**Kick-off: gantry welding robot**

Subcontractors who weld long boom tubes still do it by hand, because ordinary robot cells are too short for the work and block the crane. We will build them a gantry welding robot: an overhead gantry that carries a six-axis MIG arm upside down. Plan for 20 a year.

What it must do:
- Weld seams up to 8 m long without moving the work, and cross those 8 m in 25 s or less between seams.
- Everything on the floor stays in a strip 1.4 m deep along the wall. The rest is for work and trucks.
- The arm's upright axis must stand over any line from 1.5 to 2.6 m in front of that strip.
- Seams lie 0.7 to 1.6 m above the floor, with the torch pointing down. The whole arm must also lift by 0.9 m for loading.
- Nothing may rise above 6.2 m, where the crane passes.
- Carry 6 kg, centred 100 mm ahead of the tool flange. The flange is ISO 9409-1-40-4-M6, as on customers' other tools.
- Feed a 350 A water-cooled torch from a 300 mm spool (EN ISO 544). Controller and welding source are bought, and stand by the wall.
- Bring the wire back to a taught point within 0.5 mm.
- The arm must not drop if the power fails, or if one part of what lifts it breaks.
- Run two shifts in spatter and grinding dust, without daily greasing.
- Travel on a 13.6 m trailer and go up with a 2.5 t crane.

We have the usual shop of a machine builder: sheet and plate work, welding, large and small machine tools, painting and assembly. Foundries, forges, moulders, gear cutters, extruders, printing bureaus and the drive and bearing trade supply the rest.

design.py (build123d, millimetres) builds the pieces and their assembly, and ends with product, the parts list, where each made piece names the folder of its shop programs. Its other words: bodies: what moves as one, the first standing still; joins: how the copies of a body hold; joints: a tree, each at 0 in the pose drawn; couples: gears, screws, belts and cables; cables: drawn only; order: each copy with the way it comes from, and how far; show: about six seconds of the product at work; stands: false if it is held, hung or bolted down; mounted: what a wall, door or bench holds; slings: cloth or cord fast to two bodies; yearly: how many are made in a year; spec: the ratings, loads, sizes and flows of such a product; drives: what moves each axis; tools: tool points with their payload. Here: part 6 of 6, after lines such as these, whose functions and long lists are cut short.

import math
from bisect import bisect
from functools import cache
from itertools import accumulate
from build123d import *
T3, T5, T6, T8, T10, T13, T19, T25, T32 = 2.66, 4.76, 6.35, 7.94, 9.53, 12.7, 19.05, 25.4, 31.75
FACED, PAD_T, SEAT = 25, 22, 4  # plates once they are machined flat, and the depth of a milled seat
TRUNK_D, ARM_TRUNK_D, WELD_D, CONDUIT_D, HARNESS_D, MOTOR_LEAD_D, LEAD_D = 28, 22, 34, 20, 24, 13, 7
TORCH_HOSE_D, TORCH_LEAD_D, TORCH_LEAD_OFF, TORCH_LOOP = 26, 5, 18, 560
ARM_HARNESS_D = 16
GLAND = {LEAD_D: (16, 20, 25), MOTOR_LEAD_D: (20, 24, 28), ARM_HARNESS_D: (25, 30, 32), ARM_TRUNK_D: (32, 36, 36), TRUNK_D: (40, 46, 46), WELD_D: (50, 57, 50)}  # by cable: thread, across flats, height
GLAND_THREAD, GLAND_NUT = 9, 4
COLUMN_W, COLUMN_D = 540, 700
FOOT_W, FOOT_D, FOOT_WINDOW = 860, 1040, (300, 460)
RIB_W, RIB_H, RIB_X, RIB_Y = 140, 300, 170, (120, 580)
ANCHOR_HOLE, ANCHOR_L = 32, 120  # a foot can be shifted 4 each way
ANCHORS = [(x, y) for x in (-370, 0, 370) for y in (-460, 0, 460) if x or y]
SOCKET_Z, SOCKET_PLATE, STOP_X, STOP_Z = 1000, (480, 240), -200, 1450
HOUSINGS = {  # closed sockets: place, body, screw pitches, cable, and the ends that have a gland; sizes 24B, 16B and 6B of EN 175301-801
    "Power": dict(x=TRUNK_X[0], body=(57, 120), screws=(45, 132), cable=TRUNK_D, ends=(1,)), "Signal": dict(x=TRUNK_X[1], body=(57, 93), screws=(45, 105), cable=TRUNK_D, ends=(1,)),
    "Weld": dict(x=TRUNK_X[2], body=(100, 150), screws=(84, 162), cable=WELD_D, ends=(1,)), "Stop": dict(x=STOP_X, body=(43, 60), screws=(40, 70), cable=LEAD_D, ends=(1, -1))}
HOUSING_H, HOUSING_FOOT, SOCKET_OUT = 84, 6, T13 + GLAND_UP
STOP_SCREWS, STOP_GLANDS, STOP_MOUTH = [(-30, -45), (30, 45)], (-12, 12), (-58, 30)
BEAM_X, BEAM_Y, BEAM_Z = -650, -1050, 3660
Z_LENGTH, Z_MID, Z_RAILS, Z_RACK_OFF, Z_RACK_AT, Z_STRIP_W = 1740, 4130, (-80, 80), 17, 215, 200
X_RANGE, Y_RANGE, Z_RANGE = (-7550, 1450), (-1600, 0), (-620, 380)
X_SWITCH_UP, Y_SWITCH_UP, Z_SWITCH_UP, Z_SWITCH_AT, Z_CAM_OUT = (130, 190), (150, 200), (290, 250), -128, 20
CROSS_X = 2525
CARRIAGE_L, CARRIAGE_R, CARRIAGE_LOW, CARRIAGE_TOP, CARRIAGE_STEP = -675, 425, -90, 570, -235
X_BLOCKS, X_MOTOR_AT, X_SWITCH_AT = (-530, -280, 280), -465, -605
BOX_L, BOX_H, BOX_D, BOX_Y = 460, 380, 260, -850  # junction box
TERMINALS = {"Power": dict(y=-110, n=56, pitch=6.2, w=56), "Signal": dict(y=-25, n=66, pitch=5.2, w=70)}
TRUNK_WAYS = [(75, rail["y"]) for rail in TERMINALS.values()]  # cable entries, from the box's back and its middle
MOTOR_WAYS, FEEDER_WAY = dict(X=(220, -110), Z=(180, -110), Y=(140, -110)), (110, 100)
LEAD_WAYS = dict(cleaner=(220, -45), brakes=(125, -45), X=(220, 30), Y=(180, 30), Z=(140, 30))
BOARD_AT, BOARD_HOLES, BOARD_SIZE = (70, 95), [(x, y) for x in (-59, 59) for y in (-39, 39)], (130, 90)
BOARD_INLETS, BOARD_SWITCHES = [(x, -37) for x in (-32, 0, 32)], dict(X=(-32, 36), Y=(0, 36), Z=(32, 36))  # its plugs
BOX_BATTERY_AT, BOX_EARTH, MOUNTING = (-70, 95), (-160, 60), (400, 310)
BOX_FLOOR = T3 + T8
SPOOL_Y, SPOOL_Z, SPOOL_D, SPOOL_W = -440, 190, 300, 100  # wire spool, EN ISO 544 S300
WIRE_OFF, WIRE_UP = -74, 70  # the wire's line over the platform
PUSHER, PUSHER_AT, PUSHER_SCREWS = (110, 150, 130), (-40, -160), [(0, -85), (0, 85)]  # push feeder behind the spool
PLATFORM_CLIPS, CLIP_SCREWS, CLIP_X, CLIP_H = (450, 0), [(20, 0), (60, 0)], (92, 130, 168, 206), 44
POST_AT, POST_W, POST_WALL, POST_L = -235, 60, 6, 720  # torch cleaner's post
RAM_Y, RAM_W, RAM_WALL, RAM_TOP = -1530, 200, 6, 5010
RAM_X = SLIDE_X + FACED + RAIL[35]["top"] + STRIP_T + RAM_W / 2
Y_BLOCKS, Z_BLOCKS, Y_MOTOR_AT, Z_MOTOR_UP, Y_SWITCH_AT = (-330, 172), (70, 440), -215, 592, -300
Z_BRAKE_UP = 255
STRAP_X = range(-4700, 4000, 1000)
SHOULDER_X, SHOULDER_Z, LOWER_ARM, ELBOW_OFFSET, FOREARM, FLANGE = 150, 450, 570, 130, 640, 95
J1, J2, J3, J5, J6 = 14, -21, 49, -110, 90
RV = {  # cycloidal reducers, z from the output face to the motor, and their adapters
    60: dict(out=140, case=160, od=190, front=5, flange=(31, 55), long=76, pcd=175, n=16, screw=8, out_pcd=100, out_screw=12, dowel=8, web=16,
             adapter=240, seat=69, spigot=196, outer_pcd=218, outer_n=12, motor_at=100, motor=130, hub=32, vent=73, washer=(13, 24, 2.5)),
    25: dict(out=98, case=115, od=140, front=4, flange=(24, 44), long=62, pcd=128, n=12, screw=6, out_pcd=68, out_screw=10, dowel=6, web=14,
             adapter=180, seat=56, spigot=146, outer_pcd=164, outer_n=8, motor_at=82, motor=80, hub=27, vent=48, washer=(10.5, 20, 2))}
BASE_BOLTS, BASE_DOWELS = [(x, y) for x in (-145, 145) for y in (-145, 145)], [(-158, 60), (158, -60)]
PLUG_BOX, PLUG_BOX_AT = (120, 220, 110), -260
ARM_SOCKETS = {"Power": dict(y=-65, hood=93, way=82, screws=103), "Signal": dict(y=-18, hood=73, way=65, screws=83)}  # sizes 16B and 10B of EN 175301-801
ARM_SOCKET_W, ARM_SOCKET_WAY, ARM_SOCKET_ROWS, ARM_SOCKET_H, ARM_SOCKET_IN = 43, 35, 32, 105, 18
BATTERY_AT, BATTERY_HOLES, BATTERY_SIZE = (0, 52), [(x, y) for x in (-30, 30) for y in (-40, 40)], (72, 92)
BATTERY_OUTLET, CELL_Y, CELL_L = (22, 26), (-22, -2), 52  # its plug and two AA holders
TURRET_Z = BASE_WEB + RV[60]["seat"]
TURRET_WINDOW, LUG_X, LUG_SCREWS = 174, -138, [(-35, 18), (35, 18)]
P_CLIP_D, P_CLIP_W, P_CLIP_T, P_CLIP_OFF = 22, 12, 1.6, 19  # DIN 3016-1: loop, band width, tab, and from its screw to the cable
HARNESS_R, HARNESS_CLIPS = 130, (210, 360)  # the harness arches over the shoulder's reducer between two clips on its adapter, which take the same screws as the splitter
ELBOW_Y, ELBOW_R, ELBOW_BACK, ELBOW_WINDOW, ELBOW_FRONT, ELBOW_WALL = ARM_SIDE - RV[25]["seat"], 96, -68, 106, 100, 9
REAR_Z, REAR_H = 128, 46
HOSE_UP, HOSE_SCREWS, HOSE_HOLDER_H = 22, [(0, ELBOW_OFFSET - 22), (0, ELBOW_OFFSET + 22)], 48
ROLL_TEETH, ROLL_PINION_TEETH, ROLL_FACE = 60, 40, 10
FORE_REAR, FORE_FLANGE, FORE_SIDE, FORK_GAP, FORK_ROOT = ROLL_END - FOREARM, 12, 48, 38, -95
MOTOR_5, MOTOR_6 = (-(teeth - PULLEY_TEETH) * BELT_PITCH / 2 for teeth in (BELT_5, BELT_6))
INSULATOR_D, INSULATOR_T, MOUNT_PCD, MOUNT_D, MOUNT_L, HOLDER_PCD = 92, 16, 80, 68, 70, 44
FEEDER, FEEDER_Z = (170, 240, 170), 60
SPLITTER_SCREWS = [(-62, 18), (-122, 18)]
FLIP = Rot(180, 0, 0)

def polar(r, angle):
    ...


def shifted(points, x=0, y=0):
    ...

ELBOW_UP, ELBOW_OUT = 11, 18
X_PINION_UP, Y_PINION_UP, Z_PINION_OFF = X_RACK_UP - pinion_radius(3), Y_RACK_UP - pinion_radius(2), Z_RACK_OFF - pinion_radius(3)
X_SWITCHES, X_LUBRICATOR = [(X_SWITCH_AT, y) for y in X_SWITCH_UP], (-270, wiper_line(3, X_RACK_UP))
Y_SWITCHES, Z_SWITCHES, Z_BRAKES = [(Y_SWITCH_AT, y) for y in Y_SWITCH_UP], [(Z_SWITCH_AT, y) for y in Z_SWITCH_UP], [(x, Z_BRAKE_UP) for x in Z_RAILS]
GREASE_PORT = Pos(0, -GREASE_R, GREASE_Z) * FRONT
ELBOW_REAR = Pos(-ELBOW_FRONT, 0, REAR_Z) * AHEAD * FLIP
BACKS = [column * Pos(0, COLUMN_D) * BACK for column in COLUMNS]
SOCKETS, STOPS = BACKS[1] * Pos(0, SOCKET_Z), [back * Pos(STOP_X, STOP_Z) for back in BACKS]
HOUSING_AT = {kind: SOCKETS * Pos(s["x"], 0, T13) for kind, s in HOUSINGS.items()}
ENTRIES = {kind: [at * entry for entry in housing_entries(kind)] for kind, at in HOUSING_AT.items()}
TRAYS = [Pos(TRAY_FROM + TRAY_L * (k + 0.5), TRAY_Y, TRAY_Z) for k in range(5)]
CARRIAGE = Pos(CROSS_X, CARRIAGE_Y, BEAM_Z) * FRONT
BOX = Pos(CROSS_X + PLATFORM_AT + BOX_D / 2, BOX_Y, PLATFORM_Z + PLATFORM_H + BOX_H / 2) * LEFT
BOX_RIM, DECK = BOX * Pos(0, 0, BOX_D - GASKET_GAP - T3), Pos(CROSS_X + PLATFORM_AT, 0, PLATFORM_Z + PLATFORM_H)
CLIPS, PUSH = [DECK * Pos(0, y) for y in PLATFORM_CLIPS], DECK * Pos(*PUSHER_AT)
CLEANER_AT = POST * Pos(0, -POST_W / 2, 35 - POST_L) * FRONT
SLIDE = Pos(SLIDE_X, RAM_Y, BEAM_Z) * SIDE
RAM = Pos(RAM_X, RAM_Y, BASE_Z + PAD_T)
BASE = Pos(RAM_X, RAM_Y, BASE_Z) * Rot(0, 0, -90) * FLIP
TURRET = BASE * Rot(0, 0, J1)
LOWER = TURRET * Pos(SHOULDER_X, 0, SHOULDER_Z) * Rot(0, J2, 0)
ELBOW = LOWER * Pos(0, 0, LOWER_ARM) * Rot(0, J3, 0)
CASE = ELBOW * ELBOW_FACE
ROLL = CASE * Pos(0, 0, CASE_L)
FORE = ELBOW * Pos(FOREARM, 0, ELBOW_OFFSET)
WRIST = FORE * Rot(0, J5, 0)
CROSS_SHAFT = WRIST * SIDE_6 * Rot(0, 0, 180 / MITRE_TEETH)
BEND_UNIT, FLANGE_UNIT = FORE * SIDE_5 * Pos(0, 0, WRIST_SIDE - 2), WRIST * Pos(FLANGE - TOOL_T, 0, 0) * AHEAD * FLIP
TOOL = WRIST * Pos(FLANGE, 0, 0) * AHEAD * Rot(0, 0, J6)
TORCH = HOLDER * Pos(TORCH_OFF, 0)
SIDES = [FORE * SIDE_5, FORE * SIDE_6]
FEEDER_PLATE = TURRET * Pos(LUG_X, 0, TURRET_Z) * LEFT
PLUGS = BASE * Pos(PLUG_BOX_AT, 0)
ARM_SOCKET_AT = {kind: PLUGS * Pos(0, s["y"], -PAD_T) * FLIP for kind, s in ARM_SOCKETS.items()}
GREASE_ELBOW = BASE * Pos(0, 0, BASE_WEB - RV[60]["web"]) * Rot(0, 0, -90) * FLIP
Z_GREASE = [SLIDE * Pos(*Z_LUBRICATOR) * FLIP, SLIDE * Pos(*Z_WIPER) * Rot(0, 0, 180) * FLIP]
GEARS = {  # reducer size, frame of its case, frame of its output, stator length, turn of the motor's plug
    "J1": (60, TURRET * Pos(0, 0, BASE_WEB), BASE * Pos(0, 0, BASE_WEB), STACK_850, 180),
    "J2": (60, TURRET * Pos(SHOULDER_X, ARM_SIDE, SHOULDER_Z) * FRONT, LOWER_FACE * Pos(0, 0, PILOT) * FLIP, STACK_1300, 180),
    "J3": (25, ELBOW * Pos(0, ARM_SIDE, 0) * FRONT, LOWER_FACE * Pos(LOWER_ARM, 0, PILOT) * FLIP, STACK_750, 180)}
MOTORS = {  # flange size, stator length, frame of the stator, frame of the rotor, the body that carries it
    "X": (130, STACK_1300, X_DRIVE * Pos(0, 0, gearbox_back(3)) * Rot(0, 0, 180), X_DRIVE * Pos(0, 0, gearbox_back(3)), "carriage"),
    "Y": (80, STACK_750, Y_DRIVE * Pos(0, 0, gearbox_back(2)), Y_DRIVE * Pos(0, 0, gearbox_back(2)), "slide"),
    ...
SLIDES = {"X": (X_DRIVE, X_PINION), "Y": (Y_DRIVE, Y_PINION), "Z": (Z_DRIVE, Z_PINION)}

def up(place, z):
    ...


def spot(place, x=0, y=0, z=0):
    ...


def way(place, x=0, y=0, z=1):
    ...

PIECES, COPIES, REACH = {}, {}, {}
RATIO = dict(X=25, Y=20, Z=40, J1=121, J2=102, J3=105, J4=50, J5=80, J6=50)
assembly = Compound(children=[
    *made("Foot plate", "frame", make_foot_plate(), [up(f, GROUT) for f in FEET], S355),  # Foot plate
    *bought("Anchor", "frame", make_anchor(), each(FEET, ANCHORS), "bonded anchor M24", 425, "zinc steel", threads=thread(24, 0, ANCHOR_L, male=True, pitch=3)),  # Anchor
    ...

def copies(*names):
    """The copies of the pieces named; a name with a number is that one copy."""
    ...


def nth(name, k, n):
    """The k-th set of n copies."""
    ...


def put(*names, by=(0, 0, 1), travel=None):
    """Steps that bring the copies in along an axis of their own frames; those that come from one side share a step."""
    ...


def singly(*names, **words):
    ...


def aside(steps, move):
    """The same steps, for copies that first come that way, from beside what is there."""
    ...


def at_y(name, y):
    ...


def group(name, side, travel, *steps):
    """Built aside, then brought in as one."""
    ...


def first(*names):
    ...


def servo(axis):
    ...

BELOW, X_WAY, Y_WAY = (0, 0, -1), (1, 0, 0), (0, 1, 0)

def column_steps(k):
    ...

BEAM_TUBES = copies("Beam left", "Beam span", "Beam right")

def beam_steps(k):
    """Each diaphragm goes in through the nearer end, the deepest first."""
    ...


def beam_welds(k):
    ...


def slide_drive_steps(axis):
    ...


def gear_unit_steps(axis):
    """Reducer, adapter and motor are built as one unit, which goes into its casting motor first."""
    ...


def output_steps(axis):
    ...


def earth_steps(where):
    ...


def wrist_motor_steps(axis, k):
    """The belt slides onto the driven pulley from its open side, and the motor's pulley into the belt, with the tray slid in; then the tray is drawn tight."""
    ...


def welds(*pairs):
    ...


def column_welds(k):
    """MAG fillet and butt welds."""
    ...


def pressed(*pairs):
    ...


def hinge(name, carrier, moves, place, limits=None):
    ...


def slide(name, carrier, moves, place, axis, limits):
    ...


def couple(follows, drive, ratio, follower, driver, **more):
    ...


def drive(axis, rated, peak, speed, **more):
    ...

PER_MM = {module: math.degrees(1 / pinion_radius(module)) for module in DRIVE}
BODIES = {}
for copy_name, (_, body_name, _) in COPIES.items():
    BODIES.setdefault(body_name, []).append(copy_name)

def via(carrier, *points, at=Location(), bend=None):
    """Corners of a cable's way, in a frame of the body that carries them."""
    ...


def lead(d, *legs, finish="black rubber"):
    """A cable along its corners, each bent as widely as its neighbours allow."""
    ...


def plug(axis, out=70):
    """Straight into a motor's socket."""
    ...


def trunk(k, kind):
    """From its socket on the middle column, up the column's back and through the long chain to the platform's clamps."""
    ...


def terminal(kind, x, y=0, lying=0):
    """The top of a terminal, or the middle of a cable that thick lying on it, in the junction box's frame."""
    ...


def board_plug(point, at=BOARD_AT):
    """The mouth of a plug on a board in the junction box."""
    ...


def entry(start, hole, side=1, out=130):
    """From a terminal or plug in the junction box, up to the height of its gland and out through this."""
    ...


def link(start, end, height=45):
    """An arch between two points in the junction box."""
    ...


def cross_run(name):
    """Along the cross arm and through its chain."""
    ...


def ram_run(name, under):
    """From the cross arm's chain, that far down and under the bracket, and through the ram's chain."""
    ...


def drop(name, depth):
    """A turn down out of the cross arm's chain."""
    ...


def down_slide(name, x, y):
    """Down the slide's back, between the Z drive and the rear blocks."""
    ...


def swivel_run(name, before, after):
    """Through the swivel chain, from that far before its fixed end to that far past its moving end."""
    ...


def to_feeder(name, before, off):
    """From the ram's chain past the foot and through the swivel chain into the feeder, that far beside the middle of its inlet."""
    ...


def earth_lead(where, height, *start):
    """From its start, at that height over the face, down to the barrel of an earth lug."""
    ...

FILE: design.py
def station(k, side, *further):
    """Down out of one of a stop station's two glands."""
    x = STOP_GLANDS[side]
    return via("frame", (x, *STOP_MOUTH), (x, STOP_MOUTH[0] - 50, STOP_MOUTH[1]), *further, at=STOPS[k])


def floor_run(k, side, x):
    """From a stop station down its column, and along the floor behind the feet to the middle column."""
    out, low = (FOOT_D - COLUMN_D) / 2 + 30, LEAD_D / 2 + 0.5
    return station(k, side, (STOP_GLANDS[side], 250 - STOP_Z, STOP_MOUTH[1]), (STOP_GLANDS[side], low - STOP_Z, out + 60)) + via("frame", (x, low, out + 60), (x, 250, SOCKET_OUT), at=BACKS[1])


def torch_way(off):
    """The torch's hose hangs in a loop behind the elbow, which pays out as the arm stretches and the wrist turns; it slides in its holder, and passes under the forearm."""
    y = ELBOW_BACK - T6 - HOSE_UP - off
    return (via("turret", (-211, y, 620), (-400, y, 1000), at=TURRET, bend=300) + via("turret", (-TORCH_LOOP, y, ELBOW_OFFSET), at=ELBOW, bend=140)
            + via("elbow", (-100, y, ELBOW_OFFSET), (150, y, ELBOW_OFFSET), at=ELBOW, bend=110)
            + via("forearm", (-345, -30 - off, 120 + off), (-250 + off, 145 - off, 105), (-200 + off, 140 - off, -115 - off), at=FORE, bend=110))


def shoulder_way():
    """The harness runs through its two clips, clear of the reducer, and hangs under the shoulder in a loop that serves the whole range of J2."""
    (start, end), case, z = HARNESS_CLIPS, GEARS["J2"][1], RV[60]["flange"][1] - P_CLIP_D / 2
    step, tangent = (end - start) / 3, lambda angle, along: spot(Rot(0, 0, angle), HARNESS_R, along, z)
    arch = [(*polar(HARNESS_R / math.cos(math.radians(step / 2)), start + step * (k + 0.5)), z) for k in range(3)]
    return via("turret", tangent(start, -115), at=case, bend=80) + via("turret", *arch, at=case, bend=HARNESS_R) + via("turret", tangent(end, 340), at=case, bend=56)


def wrist_way(y, z):
    """From the elbow's gland through the hollow roll joint."""
    return via("elbow", (-ELBOW_FRONT - REAR_H + 5, y, REAR_Z + z), (-60, y, ELBOW_OFFSET + z), (ELBOW_FRONT - 40, y, ELBOW_OFFSET + z), at=ELBOW) + via("forearm", (FORE_REAR + 30, y, z), at=FORE)


def switch_link(carrier, face, switches, tail, out):
    """From the T-plug of a slide's first switch to its second."""
    return lead(6, via(carrier, (*switches[0], tail), (*switches[0], tail + out), (*switches[1], tail + out), (*switches[1], tail), at=face))


SPLIT, HOSE_MOUTH = (LUG_X - T8 - 36, -SPLITTER_SCREWS[0][0] + 30, TURRET_Z + SPLITTER_SCREWS[0][1]), (0, PLUG_BOX[1] / 2 - 6, 60)
INLET, SWITCH_TAIL = (LUG_X - T8 - 75, FEEDER[1] / 2 + 20, TURRET_Z + FEEDER_Z + 70), 22
# The controller and the welding source stand in cabinets of their own; their leads end at the four closed sockets on the middle column.
# Rails: 200 V three-phase from the controller's nine servo drivers (peak 28 A for X and J2, 17 A for Y, Z, J1 and J3, 3 A for the wrist); 24 V, 10 A for brakes, switches and the cleaner;
#   5 V, 2 A for the encoders, backed by one battery board in the junction box for X, Y and Z and one on the ram for the arm; 42 V, 8 A for the two feeders; 350 A of welding current with gas and water.
# The controller holds the mains fuses, and its drivers guard each motor against overload; the 24 V branches have fuse terminals on the signal rail, and the interlock board its own fuse.
# Each motor lead has its earth core; green leads bond the frame, the junction box, the slide and the ram, each at a screw of its own. The weld's return lead goes from the source straight to the work.
# Power trunk, to the 56 ways of the power rail: 27 phases, 11 brake cores and earth, which parts there into nine. Signal trunk, to the 132 ways of the signal rail: 18 encoder lines, 5 V, 24 V,
#   both overtravel loops with their release and monitor lines, the collision switch, the cleaner and the push feeder, 48 cores in all.
# From the rails, one hybrid lead (power, brake, encoder) reaches each of X, Y and Z, and one lead the ram's two rail brakes, which the controller lifts with the Z motor's brake.
#   The arm's trunks reach the sockets on the ram's foot; from there the harness reaches the splitter, which feeds J1 and J2, and parts at the elbow's gland into the leads of J3, J4, J5 and J6.
# Emergency stop: a station on the back of each column, out of the arm's reach. Their two channels run in series through the stop socket to the controller's safety input, as do those of
#   the pendant and of the desk on the loading side, which belong to the controller. It opens the contactors, cuts the drivers and lets the brakes fall.
# Overtravel: the six switches lie in series in two channels, and hold two force-guided relays of the interlock board; the controller watches both loops and the relays' back contacts.
#   While the pendant's release key is held, two further relays bridge them, and the slide is jogged back at low speed.
# The torch's collision switch has an input of its own, by feeder, splitter and signal trunks: it stops the program and leaves the drives free to be jogged clear.
# The weld pack (70 mm2, gas, two water hoses, control) passes all four chains to the feeder, and the torch hose carries current, gas, water and wire from there.
# The wire leaves the push feeder without tension in a conduit lined with rollers, whose bends have a radius of 130 or more, through the last three chains.
# Trunks, weld pack and torch hose are bundles of leads and hoses in one sleeve, each drawn as one cable
# The guide blocks carry their own lubricant; each rack has a grease cartridge and a felt wiper.
CABLES = [
    *(lead(TRUNK_D, trunk(k, kind), entry(terminal(kind, -90, 0, TRUNK_D), TRUNK_WAYS[k], -1, 150)[::-1]) for k, kind in enumerate(TERMINALS)),
    lead(LEAD_D, station(1, 0), via("frame", (0, 0, 80), (0, 0, -GLAND_THREAD - 3), at=ENTRIES["Stop"][0]), finish="grey rubber"),
    lead(LEAD_D, floor_run(0, 0, STOP_X + 45), via("frame", (STOP_X + 45, SOCKET_Z + 200, SOCKET_OUT), at=BACKS[1]), station(1, 1)[::-1], finish="grey rubber"),
    lead(LEAD_D, floor_run(2, 0, STOP_X), via("frame", (0, 0, -GLAND_THREAD - 3), at=ENTRIES["Stop"][1]), finish="grey rubber"),
    lead(MOTOR_LEAD_D, entry(terminal("Power", 30), MOTOR_WAYS["X"], out=200), plug("X", 90)),

    lead(LEAD_D, entry(board_plug(BOARD_SWITCHES["X"]), LEAD_WAYS["X"], out=80),
         via("carriage", (X_SWITCH_AT - 45, 700, 70), (X_SWITCH_AT - 45, X_SWITCH_UP[1], 100), (*X_SWITCHES[1], 100), (*X_SWITCHES[1], FACED + SWITCH_TAIL), at=CARRIAGE)),
    switch_link("carriage", CARRIAGE, X_SWITCHES, FACED + SWITCH_TAIL, 30),
    lead(LEAD_D, entry(terminal("Signal", 60), LEAD_WAYS["cleaner"], out=70), via("carriage", (CARRIAGE_L + 10, 680, 55), (CARRIAGE_L + 10, -160, 40), (POST_AT - 45, -200, 30), at=CARRIAGE),
         via("carriage", (-45, -30, 60), (-235, -30, 80), at=CLEANER_AT)),
    lead(LEAD_D, entry(terminal("Signal", -130, 25), FEEDER_WAY, -1, 300), via("carriage", (20, 0, PUSHER[2] + 80), (20, 0, PUSHER[2]), at=PUSH)),
    lead(MOTOR_LEAD_D, entry(terminal("Power", 50), MOTOR_WAYS["Z"], out=190), cross_run("Z motor"), drop("Z motor", 170), plug("Z")),
    lead(MOTOR_LEAD_D, entry(terminal("Power", 70), MOTOR_WAYS["Y"], out=150), cross_run("Y motor"), drop("Y motor", 190),
         via("slide", (CROSS_X, RAM_Y - 185, BEAM_Z + 760), (RAM_X + 170, RAM_Y - 185, BEAM_Z + 720)), plug("Y", 75)),
    lead(LEAD_D, entry(board_plug(BOARD_SWITCHES["Y"]), LEAD_WAYS["Y"], out=200), cross_run("Y"), drop("Y", 110),
         via("slide", (Y_SWITCH_AT + 20, 800, -200), (Y_SWITCH_AT + 20, 640, 90), (*Y_SWITCHES[1], 100), (*Y_SWITCHES[1], FACED + SWITCH_TAIL), at=SLIDE)),
    switch_link("slide", SLIDE, Y_SWITCHES, FACED + SWITCH_TAIL, 25),
    lead(LEAD_D, entry(board_plug(BOARD_SWITCHES["Z"]), LEAD_WAYS["Z"], out=170), cross_run("Z"), down_slide("Z", 72, 315),
         via("slide", (-40, 315, -48), (*Z_SWITCHES[0], -48), (*Z_SWITCHES[0], -SWITCH_TAIL), at=SLIDE)),
    switch_link("slide", SLIDE, Z_SWITCHES, -SWITCH_TAIL, -24),
    lead(LEAD_D, entry(terminal("Power", 90, 15), LEAD_WAYS["brakes"], out=140), cross_run("brakes"), down_slide("brakes", 84, 320), via("slide", (*Z_BRAKES[1], -30), (*Z_BRAKES[1], FACED), at=SLIDE, bend=24)),
    lead(4, via("slide", *((x - 4.5, y, z) for (x, y), z in ((Z_BRAKES[1], FACED), (Z_BRAKES[1], -22), (Z_BRAKES[0], -22), (Z_BRAKES[0], FACED))), at=SLIDE)),
    *(lead(ARM_TRUNK_D, entry(terminal(kind, 110, 0, ARM_TRUNK_D), TRUNK_WAYS[k], out=150 + 40 * k), cross_run(kind), ram_run(kind, 384), via("ram", (0, 0, ARM_SOCKET_H), at=ARM_SOCKET_AT[kind])) for k, kind in enumerate(TERMINALS)),
    lead(WELD_D, trunk(2, "Weld"), via("carriage", (CLIP_X[2], BOX_Y - 130, CLIP_H / 2), at=DECK), cross_run("weld"), ram_run("weld", 340), to_feeder("weld", 215, -16)),
    lead(CONDUIT_D, via("carriage", (WIRE_OFF, SPOOL_Y + 113, WIRE_UP), (WIRE_OFF, PUSHER_AT[1] - PUSHER[1] / 2 - 20, WIRE_UP), at=DECK)),
    lead(CONDUIT_D, via("carriage", (WIRE_OFF, PUSHER_AT[1] + PUSHER[1] / 2 + 20, WIRE_UP), (WIRE_OFF, 360, WIRE_UP), (CLIP_X[3], 360, WIRE_UP), (CLIP_X[3], 190, WIRE_UP), (CLIP_X[3], 50, CLIP_H / 2),
                        (CLIP_X[3], BOX_Y - 100, CLIP_H / 2), at=DECK), cross_run("wire"), ram_run("wire", 340), to_feeder("wire", 190, 18)),
    *(lead(d, via("ram", (x, ARM_SOCKETS[kind]["y"], ARM_SOCKET_IN - PAD_T), (x, ARM_SOCKETS[kind]["y"], z), (x / 2, HOSE_MOUTH[1], z), at=PLUGS)) for kind, d, x, z in (("Power", 14, 0, 65), ("Signal", 8, -8, 53))),
    lead(4, via("ram", *((*shifted([BATTERY_OUTLET], *BATTERY_AT)[0], z) for z in (19, 54)), (7, HOSE_MOUTH[1], 54), at=PLUGS)),
    lead(HARNESS_D, via("ram", HOSE_MOUTH, (0, HOSE_MOUTH[1] + 85, HOSE_MOUTH[2]), at=PLUGS), swivel_run("harness", 60, 40), via("turret", (SPLIT[0], 240, SPLIT[2]), (SPLIT[0], SPLIT[1] + 23, SPLIT[2]), at=TURRET)),
    lead(10, via("turret", (SPLIT[0] + 15, SPLIT[1] - 23, SPLIT[2]), (SPLIT[0] + 15, -165, SPLIT[2]), (-90, -140, 430), at=TURRET), plug("J1", 55)),
    lead(11, via("turret", (SPLIT[0] + 2, SPLIT[1] - 23, SPLIT[2]), (SPLIT[0] + 2, -200, SPLIT[2]), at=TURRET), plug("J2")),
    lead(ARM_HARNESS_D, via("turret", (SPLIT[0] - 15, SPLIT[1] - 23, SPLIT[2]), (SPLIT[0] - 15, -190, SPLIT[2]), (-120, -170, 480), at=TURRET), shoulder_way(),
         via("lower arm", (0, 95, 110), at=LOWER, bend=56), via("lower arm", (0, 165, 270), (0, 165, 360), at=LOWER), via("lower arm", (0, 112, 458), at=LOWER, bend=56), via("lower arm", (-170, 116, 490), at=LOWER),
         via("elbow", (-290, 116, -30), (-320, 0, REAR_Z), (-ELBOW_FRONT - REAR_H + 5, 0, REAR_Z), at=ELBOW)),
    lead(7, via("elbow", (-ELBOW_FRONT - REAR_H - GLAND[ARM_HARNESS_D][2] - 3, -11, REAR_Z), (-222, -30, REAR_Z), (-190, -90, 40), at=ELBOW), plug("J3", 55)),
    lead(6, via("elbow", (-ELBOW_FRONT - REAR_H + 5, 0, REAR_Z - 4.5), (-80, 0, REAR_Z - 4.5), (-20, -40, 103), at=ELBOW), plug("J4", 30)),
    lead(6, wrist_way(-3.4, 2), via("forearm", (-320, -8, -22), (MOTOR_6 - 45, -18, -33), (MOTOR_6 + 16, -22, -33), at=FORE), plug("J5", 22)),
    lead(6, wrist_way(3.4, 2), plug("J6", 66)),
    lead(TORCH_HOSE_D, via("turret", (60, FEEDER_Z + FEEDER[2] + 25, T8 + 65), at=FEEDER_PLATE), torch_way(0), via("flange", (0, 0, -250), (0, 0, -70), at=TORCH)),
    lead(TORCH_LEAD_D, via("turret", (95, FEEDER_Z + FEEDER[2], T8 + 65), at=FEEDER_PLATE), torch_way(TORCH_LEAD_OFF), via("flange", (110, 40, -70), (70, 0, 45), (MOUNT_D / 2, 0, 45), at=TOOL)),
    *(link(terminal("Signal", BOARD_AT[0] + x, 25), board_plug((x, y))) for x, y in BOARD_INLETS),
    link(terminal("Signal", BOX_BATTERY_AT[0] + BATTERY_OUTLET[0], 25), board_plug(BATTERY_OUTLET, BOX_BATTERY_AT)),
    lead(5, via("turret", (-100, FEEDER_Z, T8 + 100), (-100, SPLITTER_SCREWS[0][1], T8 + 100), (-100, SPLITTER_SCREWS[0][1], T8 + 64), at=FEEDER_PLATE)),
    earth_lead("Column", 40, via("frame", (HOUSINGS["Power"]["body"][0] / 2, 0, 40), at=HOUSING_AT["Power"])),
    earth_lead("Box", 80, via("carriage", terminal("Power", BOX_EARTH[0], 22), (BOX_EARTH[0], TERMINALS["Power"]["y"] + 22, BOX_FLOOR + 95), at=BOX)),
    earth_lead("Slide", 160, via("slide", (Y_MOTOR_AT, Y_PINION_UP - 38, FACED + 160), at=SLIDE)),
    earth_lead("Ram", 40, via("ram", (-30, ARM_SOCKETS["Power"]["y"], ARM_SOCKET_IN - PAD_T), (-30, ARM_SOCKETS["Power"]["y"], 40), at=PLUGS)),
    lead(6, *(via("slide", (ELBOW_OUT, 0, ELBOW_UP), at=elbow) for elbow in Z_GREASE), finish="white plastic"),
    lead(6, via("ram", (ELBOW_OUT, 0, ELBOW_UP), at=GREASE_ELBOW), via("ram", (0, 0, -24), at=BASE * GREASE_PORT), finish="white plastic")]

product = {
    "name": "Gantry welding robot with an inverted six-axis arm",
    "yearly": 20,
    "pieces": PIECES,
    "bodies": BODIES,
    "joins": [
        *(weld for k in range(3) for weld in column_welds(k)),
        *(weld for k in range(len(BEAM_TUBES)) for weld in beam_welds(k)),
        *welds(("Socket plate", "Lower wall-4"), ("Feeder plate", "Chain driver"),
               *((f"Tray-{k + 1}", [f"Tray strap-{i}" for i in range(2 * k, 2 * k + 3) if 0 < i <= len(STRAP_X)]) for k in range(len(TRAYS))), ("Tray-3", "Chain rest-1"), ("Tray-4", "Chain rest-2"),
               ("Carriage plate", ["Carriage shelf", "Platform", "Platform rib"]), ("Platform", ["Platform rib", "Platform cap"]), ("Cleaner post", ["Carriage shelf", "Cleaner plate"]),
               ("Carriage shelf", "Shelf shoulder"), ("Box shell", ["Box front", "Box rear", "Mounting plate", "Box rim"]), ("Box rim", ["Box front", "Box rear"]),
               ("Cross arm", ["Cross flange", "Cross end", "Y strip", "Y low strip", "Y cam"]), ("Cross flange", "Y buffer post"),
               ("Ram", ["Ram foot", "Ram cap", "Ram rib", "Chain spacer", "Z strip", "Z cam"]), ("Ram foot", ["Ram rib", "Buffer post"])),
        # Dowels (m6 in H7), the lip seal and the cross shaft's journals (j5) take their grip from their tolerance class, and clinch nuts from their knurl; all are drawn at nominal size
        *pressed(("Lid nut", "Box rim"), ("Cross dowel", "Carriage plate"), ("Base dowel", "Ram foot"), *((f"{j} dowel", f"{j} reducer output") for j in GEARS), ("Gear case dowel", "Elbow housing"), ("Tool dowel", "Tool flange"),
                 ("Roll dowel", "Roll shaft"), ("Forearm dowel", "Roll shaft"), ("J5 dowel", "Wrist housing"), ("J6 dowel", "Tool flange"),
                 ("Mount dowel", "Collision mount"), ("Torch dowel", "Torch holder"),
                 ("Roll bearing outer", "Nose"), ("Roll bearing inner", "Roll shaft"), ("Roll seal", "Nose"), ("Wrist bearing outer", "Forearm"), ("Wrist bearing inner", "Trunnion"),
                 ("Cross bearing outer", "Trunnion"), ("Cross bearing inner", "Cross shaft")),
        ["Cable tube-1", "Roll shaft-1", "glue"], ["Lid gasket-1", "Box rim-1", "glue"], ["Torch holder-1", "Torch body-1", "clamp"]],
    # Every screw on the carriage, the slide, the ram and the arm, and every set screw, goes in with medium thread locker; the earth screws go in dry.
    # The ranges are the controller's; where a move would bring the forearm or the torch onto the ram, the turret or the feeder, or the arm onto the swivel chain, it stops short.
    "joints": [
        slide("X", "frame", "carriage", CARRIAGE, [1, 0, 0], X_RANGE), slide("Y", "carriage", "slide", SLIDE, [0, 1, 0], Y_RANGE), slide("Z", "slide", "ram", RAM, [0, 0, 1], Z_RANGE),
        hinge("J1", "ram", "turret", GEARS["J1"][1], [-170 - J1, 170 - J1]),
        hinge("J2", "turret", "lower arm", GEARS["J2"][1] * FLIP, [-90 - J2, 155 - J2]),
        hinge("J3", "lower arm", "elbow", GEARS["J3"][1] * FLIP, [-190 - J3, 170 - J3]),
        hinge("J4", "elbow", "forearm", ROLL, [-180, 180]),
        hinge("J5", "forearm", "wrist", BEND_UNIT, [-135 - J5, 135 - J5]),
        hinge("J6", "wrist", "flange", TOOL, [-360, 360]),
        *(hinge(f"{axis} rotor", carrier, f"{axis} rotor", shaft) for axis, (_, _, _, shaft, carrier) in MOTORS.items()),
        *(hinge(f"{axis} pinion", MOTORS[axis][4], f"{axis} pinion", face) for axis, (face, _) in SLIDES.items()),
        hinge("J4 input", "elbow", "J4 input", ROLL), hinge("J5 input", "forearm", "J5 input", BEND_UNIT),
        hinge("cross shaft", "wrist", "cross shaft", up(CROSS_SHAFT, FORE_SIDE)), hinge("J6 input", "wrist", "J6 input", FLANGE_UNIT)],
    "couples": [
        couple("X pinion", "X", -PER_MM[3], "X pinion", "X rack"), couple("Y pinion", "Y", -PER_MM[2], "Y pinion", "Y rack"), couple("Z pinion", "Z", PER_MM[3], "Z pinion", "Z rack"),
        *(couple(f"{axis} rotor", f"{axis} pinion", RATIO[axis], f"{axis} sun shaft", f"{axis} output shaft", unit=True) for axis in SLIDES),
        *(couple(f"{axis} rotor", axis, RATIO[axis], f"{axis} input gear", f"{axis} reducer output", unit=True) for axis in GEARS),
        *(couple(f"{axis} input", axis, sense * RATIO[axis], f"{axis} wave generator", f"{axis} reducer output", unit=True) for axis, sense in (("J4", -1), ("J5", -1), ("J6", 1))),
        couple("J4 rotor", "J4 input", -ROLL_TEETH / ROLL_PINION_TEETH, "Roll pinion", "Roll wheel"),
        couple("J5 rotor", "J5 input", None, "J5 motor pulley", "J5 input pulley", belt="J5 belt-1"),
        couple("cross shaft", "J6 input", 1, "Cross mitre gear", "J6 mitre gear"),
        couple("J6 rotor", "cross shaft", None, "J6 motor pulley", "J6 cross pulley", belt="J6 belt-1")],
    # Rated: the motor's torque through the gearing, less its losses. Peak: what motor and gearing both bear. J4, J5 and J6 run up to 4500 rpm, the others to 3000.
    "drives": [drive("X", 5000, 10000, 450), drive("Y", 1700, 5000, 400), drive("Z", 5300, 6500, 175), drive("J1", 520, 1300, 140), drive("J2", 600, 1500, 160), drive("J3", 200, 600, 170),
               drive("J4", 17, 50, 335), drive("J5", 15, 29, 335), drive("J6", 11, 23, 500, **{"with": "J5"})],
    "tools": [{"on": "Tool flange-1", "at": spot(TOOL), "payload_kg": 6}],
    "slings": [["X chain-1", "frame", "carriage"], ["Y chain-1", "carriage", "slide"], ["Z chain-1", "slide", "ram"], ["Swivel chain-1", "ram", "turret"]],
    "cables": CABLES,
    "order": [step for steps in (
        first("Anchor"), put("Levelling nut", by=BELOW, travel=ANCHOR_L), *(column_steps(k) for k in range(3)),
        *(aside(put(*at_y("Anchor nut", COLUMN_D / 2 + y), travel=60), (0, y, 0) if y else (0, 0, RIB_H)) for _, y in ANCHORS[:3]),
        group("beam", [0, -1, 0], 100, *(beam_steps(k) for k in range(len(BEAM_TUBES))), put("Beam end-1", by=BELOW), put("Beam end-2"), put("Beam pad", by=BELOW),
              singly("X strip", "X low strip"), put("X cam")), put("Pad washer"), put("Pad screw"),
        singly("X rail"), put("X rail screw"), put("X rack"), put("X rack screw"), put("X buffer"),
        group("tray", [0, 0, 1], 50, first("Tray strap"), singly("Tray"), put("Chain rest", travel=140)), put("Tray screw", "Tray grommet"),
        put("X chain", by=Y_WAY, travel=150), put("X chain anchor screw"), put("X chain anchor nut"),
        put(*(f"{kind} socket" for kind in HOUSINGS)), put("Socket screw"), put("Socket gland", "Weld gland", "Stop gland"), earth_steps("Column"),
        put("Cleat"), put("Cleat screw"), put("Stop box", "Stop button"), put("Stop box screw"),
        singly("X block", by=X_WAY, travel=2700),
        group("carriage", [0, -1, 0], 2300, first("Carriage plate"), put("Carriage shelf", by=BELOW), put("Shelf shoulder"), put("Platform"), put("Platform rib", by=X_WAY, travel=160), put("Platform cap"),
              put("Cleaner post", by=BELOW, travel=50), put("Cleaner plate"), put("Block shim"), put("X wiper")),
        put("X block screw"), put("Push screw"), put("X chain driver screw"), slide_drive_steps("X"), put("X switch"), put("X lubricator"), put("Torch cleaner"), put("Cleaner screw"),
        group("junction box", [0, 0, 1], 50, first("Box shell"), put("Mounting plate", travel=280), put("Box front", by=BELOW), put("Box rear"), group("rim", way(BOX), 30, first("Box rim"), put("Lid nut")),
              put("Trunk gland", "Arm trunk gland", "Motor gland", "Lead gland"), aside(put("Trunk gland nut", "Arm trunk gland nut", "Motor gland nut", "Lead gland nut", travel=70), way(BOX, z=BOX_D))), put("Box screw"), put("Trunk clip"), put("Trunk clip screw"),
        put("Power rail", "Signal rail", travel=280), put("Terminal screw"), earth_steps("Box"), put("Interlock standoff"), put("Interlock board", "Gantry battery board", travel=280),
        put("Interlock screw"), put("Lid gasket"), put("Box lid"), put("Lid screw"),
        put("Spool bracket", travel=50), put("Spool bracket screw"), put("Wire spool"), put("Spool screw"), put("Push feeder"), put("Push feeder screw"), put("Cross dowel"),
        group("cross arm", [0, -1, 0], 100, first("Cross arm"), put("Cross flange", by=BELOW), put("Y buffer post"), put("Cross end"), put("Y strip", "Y low strip", "Y cam")), put("Cross screw"),
        put("Y rail", "Y rack"), put("Y rail screw", "Y rack screw"), singly("Y block-3", "Y block-4", "Y block-1", "Y block-2", by=(-1, 0, 0), travel=2400), put("Y buffer"),
        put("Y tray"), put("Y tray screw"), put("Y chain", by=Y_WAY, travel=80), put("Y chain anchor screw"),
        group("slide", [1, 0, 0], 400,
              first("Ram"), put("Ram foot"), put("Ram cap"), put("Ram rib", by=X_WAY), put("Z strip"), put("Z cam"), put("Chain spacer", by=(0, -1, 0)), put("Buffer post", travel=50),
              put("Z rail", "Z rack"), put("Z rail screw", "Z rack screw"), put("Arm power socket", "Arm signal socket", travel=40), put("Arm socket screw"),
              [{"put": runners, "path": [[0, 0, Z_MID - Z_LENGTH / 2 - BEAM_Z - z - 60], [-150, 0, 0]]}
               for runners, z in ((nth("Z block", 1, 2), Z_BLOCKS[1]), (copies("Z rail brake"), Z_BRAKE_UP), (nth("Z block", 0, 2), Z_BLOCKS[0]))], put("Z buffer"),
              group("slide plate", [-1, 0, 0], 400, first("Slide plate"), put("Chain bracket", by=X_WAY, travel=300), put("Chain bracket screw"), put("Slide wiper", "Z grease elbow")),
              put("Z block screw"), put("Z switch"), slide_drive_steps("Z")),
        put("Y block screw"), earth_steps("Slide"), slide_drive_steps("Y"), put("Y switch"), put("Slide lubricator"), put("Y chain driver screw"),
        put("Z chain"), put("Z chain anchor screw", "Z chain driver screw"), put("Base dowel"),
        group("arm", [0, 0, -1], 100,
              first("Turret"), gear_unit_steps("J1"), put("Base", by=BELOW), output_steps("J1"), put("J1 grease port"), gear_unit_steps("J2"), put("Harness clip"), put(*nth("Splitter screw", 1, 2)), put("Lower arm"), output_steps("J2"),
              group("elbow", way(GEARS["J3"][1]), 50, first("Elbow housing"), gear_unit_steps("J3"), put("Gear case dowel"),
                    group("gear case", way(CASE), 120, first("Gear case"), group("J4 motor", way(CASE, z=-1), 50, first(*servo("J4")), put("Roll pinion"), put("Roll pinion screw")), put("J4 motor screw")), put("Gear case screw"),
                    group("J4 unit", way(ROLL), 60, first("J4 reducer case", "J4 wave generator", "J4 reducer output"), put("Roll wheel", by=BELOW), put("Roll wheel screw")), put("J4 case screw"),
                    group("nose", way(ROLL), 40, first("Nose"), put("Roll bearing outer", "Roll bearing inner"), put("Roll seal", by=BELOW)), put("Nose screw"),
                    group("roll shaft", way(ROLL), 120, first("Roll shaft"), put("Roll dowel", by=BELOW), put("Cable tube", by=BELOW), put("Forearm dowel")), put("Roll shaft screw"),
                    group("rear cover", way(ELBOW * ELBOW_REAR), 70, first("Rear cover"), put("Harness gland"), put("Harness gland nut", travel=70)), put("Rear cover screw")),
              output_steps("J3"), put("Slot grommet", by=BELOW, travel=20), put("Shoulder cap", "Elbow cap"), put("Cap screw"),
              group("forearm", way(ROLL), 40, first("Forearm"), group("wrist housing", way(WRIST, *X_WAY), 120, first("Wrist housing"), put("J5 dowel")),
                    group("J5 unit", way(SIDES[0]), 50, first("J5 reducer case", "J5 wave generator", "J5 reducer output")), put("J5 case screw"), put("J5 output screw"),
                    group("J6 unit", way(TOOL), 70, first("J6 reducer case", "J6 wave generator", "J6 reducer output"), put("J6 mitre gear", by=BELOW), put("J6 mitre screw")), put("J6 case screw"),
                    group("trunnion", way(SIDES[1]), 70, first("Trunnion"), put("Wrist bearing outer", "Wrist bearing inner", by=BELOW, travel=30), put("Cross bearing outer-1", "Cross bearing inner-1", by=BELOW), put("Cross shaft"),
                          put("Cross bearing outer-2", "Cross bearing inner-2", travel=50), put("Gear spacer", by=BELOW), put("Cross mitre gear", by=BELOW), put("Cross mitre screw")), put("Trunnion screw"),
                    put("Pulley spacer", travel=30), put("J5 input pulley", "J6 cross pulley"), put("J5 input set screw", "J6 cross set screw"), wrist_motor_steps("J5", 0), wrist_motor_steps("J6", 1),
                    put("Side cover"), put("Side cover screw"), group("tool flange", way(TOOL), 40, first("Tool flange"), put("J6 dowel", by=BELOW), put("Tool dowel")), put("Tool flange screw")), put("Forearm screw")),
        *(aside(put(*at_y("Base screw", RAM_Y + y)), (0, 2 * y, 0)) for _, y in BASE_BOLTS[:2]),
        put("Keeper"), put("Keeper screw"), earth_steps("Ram"), put("Battery standoff"), put("Battery board"), put("Battery screw"), put("Plug box"), put("Plug box screw", "Hose grommet"),
        group("feeder", way(FEEDER_PLATE), 50, first("Feeder plate"), put("Chain driver", by=X_WAY), put("Wire feeder"), put("Feeder screw"), put("Splitter"), put(*nth("Splitter screw", 0, 2))), put("Lug screw"),
        put("Swivel chain", by=(*polar(1, 45), 0), travel=400), put("Swivel anchor screw", "Swivel driver screw"), put("Hose bracket"), put("Hose bracket screw"), put("Hose holder"), put("Hose holder screw"),
        put("Insulator"), put("Insulator washer"), put("Insulator screw"),
        group("mount", way(TOOL), 30, first("Collision mount"), put(*nth("Mount dowel", 0, 2), by=BELOW), put(*nth("Mount dowel", 1, 2))), put("Mount screw"),
        group("torch", way(TOOL), 40, first("Torch body", "Torch neck", "Torch nozzle"), group("holder", way(TOOL, z=-1), 110, first("Torch holder"), put("Torch dowel")), put("Clamp screw")), put("Holder screw")) for step in steps],
    "show": [
        {"move": {"X": -2200, "Y": -900, "J1": 30, "J2": 50, "J3": -100, "J5": 50}, "seconds": 1.5},
        {"move": {"Z": -560, "J2": 66, "J3": -130, "J4": 25, "J5": 70, "J6": -60}, "seconds": 1},
        {"move": {"X": 600}, "seconds": 2.5, "steady": True},
        {"move": {"Y": -1400, "J1": -30, "J4": -25, "J6": 60}, "seconds": 1},
        {"move": {axis: 0 for axis in MOTORS}, "seconds": 2}],
    "stands": False,
    "mounted": copies("Foot plate", "Anchor"),
    "spec": {"grams": 5350000},
}
